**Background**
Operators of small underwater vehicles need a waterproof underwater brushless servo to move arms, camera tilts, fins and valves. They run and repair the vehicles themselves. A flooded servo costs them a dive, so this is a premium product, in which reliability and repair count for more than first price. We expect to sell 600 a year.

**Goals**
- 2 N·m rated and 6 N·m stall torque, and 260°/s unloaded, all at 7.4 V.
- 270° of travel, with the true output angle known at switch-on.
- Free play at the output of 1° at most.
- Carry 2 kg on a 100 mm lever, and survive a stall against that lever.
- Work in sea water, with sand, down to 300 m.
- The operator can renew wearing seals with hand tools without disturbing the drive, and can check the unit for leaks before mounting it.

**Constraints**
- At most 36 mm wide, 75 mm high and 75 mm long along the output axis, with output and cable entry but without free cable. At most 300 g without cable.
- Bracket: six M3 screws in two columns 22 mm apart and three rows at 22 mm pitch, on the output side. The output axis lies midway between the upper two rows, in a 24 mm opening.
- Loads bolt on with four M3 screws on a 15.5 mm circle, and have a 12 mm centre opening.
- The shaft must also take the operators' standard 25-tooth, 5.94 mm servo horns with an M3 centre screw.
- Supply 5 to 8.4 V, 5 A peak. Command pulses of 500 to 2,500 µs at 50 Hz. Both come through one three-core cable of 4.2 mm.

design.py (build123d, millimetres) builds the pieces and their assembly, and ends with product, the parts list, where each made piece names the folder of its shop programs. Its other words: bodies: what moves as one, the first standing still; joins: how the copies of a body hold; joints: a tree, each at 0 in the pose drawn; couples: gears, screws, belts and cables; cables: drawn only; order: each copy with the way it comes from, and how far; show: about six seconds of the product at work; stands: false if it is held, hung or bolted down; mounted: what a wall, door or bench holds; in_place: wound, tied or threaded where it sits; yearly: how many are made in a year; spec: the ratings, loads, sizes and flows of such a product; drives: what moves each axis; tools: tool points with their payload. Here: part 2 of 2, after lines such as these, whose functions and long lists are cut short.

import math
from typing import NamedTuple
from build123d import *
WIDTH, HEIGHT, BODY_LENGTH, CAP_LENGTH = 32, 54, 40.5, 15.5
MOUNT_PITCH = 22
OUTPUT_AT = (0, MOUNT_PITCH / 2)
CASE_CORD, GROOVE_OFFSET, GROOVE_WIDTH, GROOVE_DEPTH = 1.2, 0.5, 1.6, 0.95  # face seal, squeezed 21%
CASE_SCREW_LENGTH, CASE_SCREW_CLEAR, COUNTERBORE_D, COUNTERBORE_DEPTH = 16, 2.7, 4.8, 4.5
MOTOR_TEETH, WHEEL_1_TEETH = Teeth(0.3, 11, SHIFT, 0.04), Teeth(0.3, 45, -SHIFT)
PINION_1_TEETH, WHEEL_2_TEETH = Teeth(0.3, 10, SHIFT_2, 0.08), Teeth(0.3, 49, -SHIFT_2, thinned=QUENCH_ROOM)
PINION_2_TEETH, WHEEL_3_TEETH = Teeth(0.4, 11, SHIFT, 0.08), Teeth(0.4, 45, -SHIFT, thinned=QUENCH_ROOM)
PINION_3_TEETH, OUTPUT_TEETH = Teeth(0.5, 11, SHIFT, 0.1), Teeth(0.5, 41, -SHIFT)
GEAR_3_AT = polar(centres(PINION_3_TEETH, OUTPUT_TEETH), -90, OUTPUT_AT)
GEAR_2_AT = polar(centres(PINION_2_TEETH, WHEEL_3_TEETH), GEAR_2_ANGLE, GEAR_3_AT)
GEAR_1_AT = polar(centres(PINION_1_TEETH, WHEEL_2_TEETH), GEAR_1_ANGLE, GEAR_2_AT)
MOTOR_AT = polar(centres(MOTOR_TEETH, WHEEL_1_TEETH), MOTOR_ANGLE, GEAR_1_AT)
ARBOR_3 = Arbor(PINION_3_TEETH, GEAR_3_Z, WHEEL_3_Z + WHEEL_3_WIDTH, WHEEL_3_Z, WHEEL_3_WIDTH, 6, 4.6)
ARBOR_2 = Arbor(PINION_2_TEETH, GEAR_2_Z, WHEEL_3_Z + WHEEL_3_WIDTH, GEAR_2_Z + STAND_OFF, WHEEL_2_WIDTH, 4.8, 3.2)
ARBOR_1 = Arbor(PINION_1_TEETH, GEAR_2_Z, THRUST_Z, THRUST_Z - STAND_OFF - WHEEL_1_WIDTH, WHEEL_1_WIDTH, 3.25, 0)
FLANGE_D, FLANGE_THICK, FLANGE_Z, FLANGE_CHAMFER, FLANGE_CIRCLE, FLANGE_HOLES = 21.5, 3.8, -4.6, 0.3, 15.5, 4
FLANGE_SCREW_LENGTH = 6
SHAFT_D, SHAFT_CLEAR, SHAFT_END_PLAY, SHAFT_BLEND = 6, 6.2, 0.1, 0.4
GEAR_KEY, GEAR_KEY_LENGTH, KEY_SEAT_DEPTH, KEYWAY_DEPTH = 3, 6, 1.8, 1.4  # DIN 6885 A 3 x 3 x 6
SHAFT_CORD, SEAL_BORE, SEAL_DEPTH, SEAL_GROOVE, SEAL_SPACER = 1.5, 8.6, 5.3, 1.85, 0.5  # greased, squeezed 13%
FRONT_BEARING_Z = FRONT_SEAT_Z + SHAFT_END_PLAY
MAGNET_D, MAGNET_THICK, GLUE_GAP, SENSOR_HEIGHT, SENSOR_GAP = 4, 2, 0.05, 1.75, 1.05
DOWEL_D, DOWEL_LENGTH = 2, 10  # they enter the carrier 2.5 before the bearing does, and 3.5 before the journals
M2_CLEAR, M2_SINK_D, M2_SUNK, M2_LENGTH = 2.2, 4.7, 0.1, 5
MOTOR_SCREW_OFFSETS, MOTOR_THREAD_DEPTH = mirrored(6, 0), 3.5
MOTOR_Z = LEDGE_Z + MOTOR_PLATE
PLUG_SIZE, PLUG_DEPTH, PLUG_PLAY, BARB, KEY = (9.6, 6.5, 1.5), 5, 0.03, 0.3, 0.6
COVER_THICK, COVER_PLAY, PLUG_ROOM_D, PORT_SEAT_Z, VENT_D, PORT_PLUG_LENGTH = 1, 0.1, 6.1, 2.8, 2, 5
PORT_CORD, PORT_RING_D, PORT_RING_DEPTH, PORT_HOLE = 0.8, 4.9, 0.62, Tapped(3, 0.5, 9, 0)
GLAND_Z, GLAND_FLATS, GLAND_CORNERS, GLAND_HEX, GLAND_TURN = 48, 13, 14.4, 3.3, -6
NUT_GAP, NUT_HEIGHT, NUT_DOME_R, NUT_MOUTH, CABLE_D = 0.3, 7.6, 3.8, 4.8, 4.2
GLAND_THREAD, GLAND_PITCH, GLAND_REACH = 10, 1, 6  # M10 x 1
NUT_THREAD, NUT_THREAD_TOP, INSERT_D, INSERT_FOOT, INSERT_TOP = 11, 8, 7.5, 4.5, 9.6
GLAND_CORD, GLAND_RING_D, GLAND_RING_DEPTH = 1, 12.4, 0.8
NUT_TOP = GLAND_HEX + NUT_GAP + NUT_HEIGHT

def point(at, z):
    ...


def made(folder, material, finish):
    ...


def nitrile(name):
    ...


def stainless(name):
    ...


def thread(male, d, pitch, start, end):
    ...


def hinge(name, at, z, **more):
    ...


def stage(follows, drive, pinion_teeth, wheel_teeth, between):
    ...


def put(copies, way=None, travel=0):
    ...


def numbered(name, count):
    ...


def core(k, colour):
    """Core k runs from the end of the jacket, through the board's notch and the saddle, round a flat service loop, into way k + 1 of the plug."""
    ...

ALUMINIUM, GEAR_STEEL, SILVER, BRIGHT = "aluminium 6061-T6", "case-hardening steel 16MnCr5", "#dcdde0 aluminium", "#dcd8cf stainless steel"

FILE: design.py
MOTOR = "brushless motor 1720 with Hall sensors, 7.4 V, 2000 rpm/V, 1.05 ohm, 1.9 A rated, 5.6 A peak"
FRONT_UNIT, REAR_UNIT = "BEARING 6800", "ball bearing 618/6, 6x13x3.5"
GLAND_UNIT = "deep-water cable gland M10x1 with potting cup, for 3 to 5 mm cable, IP68 to 50 bar"
FRONT, REAR, ABOVE = [-1, 0, 0], [1, 0, 0], [0, 0, 1]

product = {
    "name": "Waterproof underwater brushless servo",
    "yearly": 600,
    "pieces": {
        "Body": made("body", ALUMINIUM, SILVER),
        "Cap": made("cap", ALUMINIUM, SILVER),
        "Carrier": made("carrier", ALUMINIUM, "aluminium"),
        # The shaft is cut from strain-hardened bar (ASTM A276 condition S, yield 515 MPa): its spline first yields at 8 N m
        "Output shaft": made("output_shaft", "stainless steel 316", "stainless steel"),
        "Magnet holder": made("magnet_holder", "brass C360", "brass"),
        "Flange": made("flange", "stainless steel 316", BRIGHT),
        "Motor pinion": made("motor_pinion", "stainless steel 303", "stainless steel"),
        "First wheel": made("first_wheel", "brass C360", "brass"),
        # The other gears lie dry and greased, and have a case of 60 HRC; the last flanks see 1100 MPa at the rated load and 1950 at stall, of 1500 and 2400 that they bear
        "First pinion": made("first_pinion", GEAR_STEEL, "steel"),
        "Second pinion": made("second_pinion", GEAR_STEEL, "steel"),
        "Third pinion": made("third_pinion", GEAR_STEEL, "steel"),
        "Second wheel": made("second_wheel", GEAR_STEEL, "steel"),
        "Third wheel": made("third_wheel", GEAR_STEEL, "steel"),
        "Output gear": made("output_gear", GEAR_STEEL, "steel"),
        "Front bush": made("front_bush", "phosphor bronze", "bronze"),
        "Rear bush": made("rear_bush", "phosphor bronze", "bronze"),
        "Small bush": made("small_bush", "phosphor bronze", "bronze"),
        "Seal retainer": made("seal_retainer", "acetal (POM)", "black plastic"),
        "Seal spacer": made("seal_spacer", "acetal (POM)", "black plastic"),
        "Port cover": made("port_cover", "rubber CR", "black rubber"),
        "Insulating sheet": made("insulating_sheet", "PET", "#c8861e plastic"),
        "Control board": made("control_board", "FR4", "green plastic"),
        # The motor is no catalogue part: it is ordered with these pins, holes and flat, and its Hall outputs have their pull-ups in U1
        "Motor stator": {"bought": MOTOR, "finish": "steel", "grams": 19,
                         "threads": [thread(False, 2, 0.4, (*at, 0), (*at, MOTOR_THREAD_DEPTH)) for at in MOTOR_SCREW_OFFSETS]},
        "Motor rotor": {"bought": MOTOR, "finish": "steel", "grams": 4.5},
        # Stalled against a 100 mm lever, the front bearing takes 540 N of its static 830, and the rear one 210 of 440
        "Front bearing inner ring": {"bought": FRONT_UNIT, "material": "bearing steel 100Cr6", "finish": "steel", "grams": 1.8},
        "Front bearing outer ring": {"bought": FRONT_UNIT, "material": "bearing steel 100Cr6", "finish": "steel", "grams": 3.6},
        "Rear bearing inner ring": {"bought": REAR_UNIT, "material": "bearing steel 100Cr6", "finish": "steel", "grams": 0.6},
        "Rear bearing outer ring": {"bought": REAR_UNIT, "material": "bearing steel 100Cr6", "finish": "steel", "grams": 1.4},
        "Gear key": {"bought": f"parallel key DIN 6885 A {GEAR_KEY}x{GEAR_KEY}x{GEAR_KEY_LENGTH}", "material": "steel C45", "finish": "steel"},
        "Dowel": {"bought": f"ISO2338 {DOWEL_D}x{DOWEL_LENGTH}"},
        "Magnet": {"bought": f"MAGNET {MAGNET_D}x{MAGNET_THICK}"},  # magnetised across its diameter
        # All screws but the port plug are set with thread locker, which also parts the stainless steel from the aluminium
        "Flange screw": stainless(f"ISO4762 M3x{FLANGE_SCREW_LENGTH}"),
        "Case screw": stainless(f"ISO4762 M2.5x{CASE_SCREW_LENGTH}"),
        "Carrier screw": stainless(f"ISO4762 M2.5x{CASE_SCREW_LENGTH}"),
        "Motor screw": stainless(f"ISO10642 M2x{M2_LENGTH}"),
        "Board screw": stainless(f"ISO7045 M2x{M2_LENGTH}"),
        "Port plug": stainless(f"ISO7380 M3x{PORT_PLUG_LENGTH}"),
        "Shaft ring": nitrile(f"ORING {SHAFT_D}x{SHAFT_CORD}"),
        "Gland ring": nitrile(f"ORING {GLAND_THREAD}x{GLAND_CORD}"),
        "Port ring": nitrile(f"ORING {PORT_HOLE.d}x{PORT_CORD}"),
        "Case ring": nitrile(f"O-ring NBR 70, 40 bore, {CASE_CORD} cord"),
        "Gland body": {**stainless(GLAND_UNIT), "threads": [thread(True, GLAND_THREAD, GLAND_PITCH, (0, 0, 0), (0, 0, -GLAND_REACH)),
                                                            thread(True, NUT_THREAD, GLAND_PITCH, (0, 0, GLAND_HEX), (0, 0, NUT_THREAD_TOP))]},
        "Gland nut": {**stainless(GLAND_UNIT), "threads": [thread(False, NUT_THREAD, GLAND_PITCH, (0, 0, GLAND_HEX + NUT_GAP), (0, 0, NUT_THREAD_TOP + NUT_GAP))]},
        "Gland insert": nitrile(GLAND_UNIT),
        "Potting": {"bought": "epoxy potting resin", "material": "epoxy", "finish": "black plastic", "grams": 0.25},
        "Cable saddle": {"bought": "self-adhesive saddle for three-way flat cable", "material": "PA6", "finish": "white plastic"},
        "Supply socket": {"bought": "Molex Pico-Lock 2.0 socket 205338-0004, 5 A", "material": "PA6", "finish": "black plastic", "grams": 0.3},
        "Supply plug": {"bought": "Molex Pico-Lock 2.0 plug 205341-0204, keyed, 5 A on 22 AWG", "material": "PA6", "finish": "white plastic", "grams": 0.2},
    },
    "bodies": {
        "case": ["Body-1"],
        "output": ["Output shaft-1", "Output gear-1", "Gear key-1", "Flange-1", "Flange screw-1", "Magnet holder-1", "Magnet-1",
                   "Front bearing inner ring-1", "Rear bearing inner ring-1"],
        "third gear": ["Third pinion-1", "Third wheel-1"],
        "second gear": ["Second pinion-1", "Second wheel-1"],
        "first gear": ["First pinion-1", "First wheel-1"],
        "rotor": ["Motor rotor-1", "Motor pinion-1"],
    },
    "joins": [
        ["First wheel-1", "First pinion-1", "press"],
        *[[f"{gear} wheel-1", f"{gear} pinion-1", "glue"] for gear in ("Second", "Third")],  # retaining compound fills the play; the stub teeth carry the torque
        ["Motor pinion-1", "Motor rotor-1", "glue"],
        # The dowels are m6 in H7, and are shut in at both ends
        *[[copy, "Body-1", "press"] for copy in ("Seal retainer-1", "Front bush-1", "Small bush-1", "Small bush-2", *numbered("Dowel", 2))],
        *[[copy, "Carrier-1", "press"] for copy in ("Rear bush-1", "Small bush-3", "Small bush-4")],
        *[[copy, "Output shaft-1", "press"] for copy in ("Output gear-1", "Flange-1", "Front bearing inner ring-1", "Rear bearing inner ring-1")],
        ["Magnet holder-1", "Output shaft-1", "glue"],
        ["Magnet-1", "Magnet holder-1", "glue"],
        ["Port cover-1", "Body-1", "glue"],  # bedded in sealant, which also fills the room round the plug's head and is not drawn
        ["Insulating sheet-1", "Cap-1", "glue"],
        ["Cable saddle-1", "Insulating sheet-1", "glue"],
        ["Potting-1", "Gland body-1", "glue"],
        ["Motor stator-1", "Control board-1", "solder"],
        ["Supply socket-1", "Control board-1", "solder"],
        ["Supply plug-1", "Supply socket-1", "snap"],
    ],
    "joints": [
        hinge("output", OUTPUT_AT, FRONT_BEARING_Z, range=[-135, 135]),
        hinge("third gear", GEAR_3_AT, ARBOR_3.start),
        hinge("second gear", GEAR_2_AT, ARBOR_2.start),
        hinge("first gear", GEAR_1_AT, ARBOR_1.start),
        hinge("rotor", MOTOR_AT, MOTOR_Z),
    ],
    "couples": [
        stage("third gear", "output", PINION_3_TEETH, OUTPUT_TEETH, ["Third pinion-1", "Output gear-1"]),
        stage("second gear", "third gear", PINION_2_TEETH, WHEEL_3_TEETH, ["Second pinion-1", "Third wheel-1"]),
        stage("first gear", "second gear", PINION_1_TEETH, WHEEL_2_TEETH, ["First pinion-1", "Second wheel-1"]),
        stage("rotor", "first gear", MOTOR_TEETH, WHEEL_1_TEETH, ["Motor pinion-1", "First wheel-1"]),
    ],
    # 4.77 mN m/A x 306 x 0.75 gives 2 N m at 1.9 A and 6 N m at 5.6 A; 2000 rpm/V x 7.4 V / 306 is 290 degrees a second, 30 of them for friction
    "drives": [{"joint": "output", "by": ["Motor stator-1", "Motor rotor-1"], "rated": 2, "peak": 6, "speed": 260, "brake": False}],
    # No lever is sold with it; this payload on a lever of 100 mm takes the rated torque, and leaves 4 N m for speeding up
    "tools": [{"on": "Flange-1", "at": point(OUTPUT_AT, FLANGE_Z), "payload_kg": 2}],
    # VBAT: 5 to 8.4 V, 5 A peak, from the vehicle's fused supply, by the red and black cores (22 AWG) to J1.1 and J1.2; cutting it stops the drive
    # +3V3: 40 mA, from regulator U2, for controller U1, angle sensor U3, current amplifier U4 and the Hall sensors
    # Command: pulses of 500 to 2500 us at 50 Hz, by the white core to J1.3
    # Motor: bridge Q1 to Q6 (high side 12 A; low side 22 A, rated from 3 V on the gate; U1 reads shunt R1 and holds the winding to 5.6 A and the supply to 5 A); its three phase pins and five Hall pins are soldered into the board
    # Encoder: U3 on the board's front side faces the magnet in the holder on the shaft's end. There is no brake, fan or stop button
    # The travel's ends, the current limit and the stall time-out lie in U1's firmware, which is no part of this design
    "cables": [
        {"d": CABLE_D, "finish": "black rubber", "through": [
            ["case", [GLAND_Z, 0, HEIGHT], ABOVE], ["case", [GLAND_Z, 0, HEIGHT + NUT_TOP + 2], ABOVE],
            ["case", [GLAND_Z + 0.8, -0.8, HEIGHT + NUT_TOP + 25], [0.08, -0.08, 1]]]},
        core(0, "red"), core(1, "black"), core(2, "white"),
    ],
    "order": [
        # The body lies on its front face, over a hole for the spline; the gears go in one by one, in view, and stand in their bushes
        put(["Body-1"]),
        put(["Front bush-1", "Small bush-1", "Small bush-2", *numbered("Dowel", 2)], REAR, 40),
        {"group": "shaft", "steps": [
            put(["Output shaft-1"]),
            put(["Gear key-1"], [0, 1, 0], 10),
            put(["Output gear-1"], REAR, 30),
            put(["Front bearing outer ring-1", "Front bearing inner ring-1"], FRONT, 20),  # pressed by its inner ring
            put(["Magnet holder-1"], REAR, 10),
            put(["Magnet-1"], REAR, 10)]},
        put(["@shaft"], REAR, 50),
        *[{"group": f"{gear.lower()} gear", "steps": [put([f"{gear} pinion-1"]), put([f"{gear} wheel-1"], way, 12)]}
          for gear, way in (("Second", FRONT), ("Third", REAR), ("First", REAR))],
        # Grease: 0.6 g of synthetic lithium EP grease with MoS2, NLGI 2, on all teeth, in all six bushes and in the stores under the body's three
        *[put([f"@{gear} gear"], REAR, 40) for gear in ("second", "third", "first")],
        put(["Rear bearing outer ring-1", "Rear bearing inner ring-1"], REAR, 20),  # pressed by its inner ring, with the shaft's tip on an anvil
        {"group": "motor", "steps": [put(["Motor stator-1", "Motor rotor-1"]), put(["Motor pinion-1"], FRONT, 10)]},
        {"group": "carrier", "steps": [
            put(["Carrier-1"]),
            put(["Rear bush-1", "Small bush-3", "Small bush-4"], FRONT, 10),
            put(["@motor"], REAR, 30),
            put(numbered("Motor screw", 2), FRONT, 12)]},
        put(["@carrier"], REAR, 30),  # held by its posts, it slides down the dowels without force; a rock of the output lets the motor's pinion in
        put(numbered("Carrier screw", 2), REAR, 35),
        # The rings take silicone grease, and pass the spline on a sleeve
        *[put([copy], FRONT, 15) for copy in ("Shaft ring-1", "Seal spacer-1", "Shaft ring-2", "Seal retainer-1")],
        {"group": "board", "steps": [put(["Control board-1"]), put(["Supply socket-1"], REAR, 10)]},
        put(["@board"], REAR, 15),
        put(numbered("Board screw", 2), REAR, 12),
        # The cable is clamped in the gland and potted from the dry end; its crimped cores pass the port, and then take the plug's housing
        {"group": "gland", "steps": [put(["Gland body-1", "Gland insert-1", "Gland nut-1"]), {"put": ["Potting-1"], "in_place": "poured"}]},
        {"group": "cap", "steps": [
            put(["Cap-1"]),
            put(["Insulating sheet-1"], FRONT, 20),
            put(["Gland ring-1"], ABOVE, 10),
            put(["@gland"], ABOVE, 15),
            put(["Cable saddle-1"], FRONT, 20),
            put(["Case ring-1"], FRONT, 10)]},
        # The cap lies open beside the case while the plug goes in; the loop stays in view until the lip has passed the board
        {"put": ["Supply plug-1"], "path": [[0, 0, -PLUG_DEPTH - 0.5], [10, 0, 0]]},
        put(["@cap"], REAR, 25),
        put(numbered("Case screw", 4), REAR, 25),
        put(["Port ring-1"], FRONT, 12),
        put(["Port plug-1"], FRONT, 15),
        put(["Port cover-1"], FRONT, 10),
        put(["Flange-1"], FRONT, 12),  # on anti-seize paste
        put(["Flange screw-1"], FRONT, 14),
    ],
    "show": [
        {"move": {"output": 135}, "seconds": 1.5},
        {"move": {"output": -135}, "seconds": 2.5},
        {"move": {"output": 45}, "seconds": 1.3},
        {"move": {"output": 0}, "seconds": 0.7},
    ],
    "stands": False,
    "mounted": ["Body-1"],
    "spec": {
        "grams": 250,
        "volts": 7.4, "watts": 37, "ip": 68,  # designed for 300 m; not proved by a pressure test
        "mates": [["Body-1", f"holes {MOUNT_PITCH}"], ["Flange-1", f"PCD {FLANGE_CIRCLE}"]],
        "loads": [
            {"joint": "output", "newton_metres": 6},
            {"on": "Flange-1", "newtons": 85, "way": REAR},  # the water's push on the shaft at 300 m
            {"on": "Flange-1", "newtons": 60, "way": [0, 0, -1]},  # stalled against a 100 mm lever
        ],
    },
}
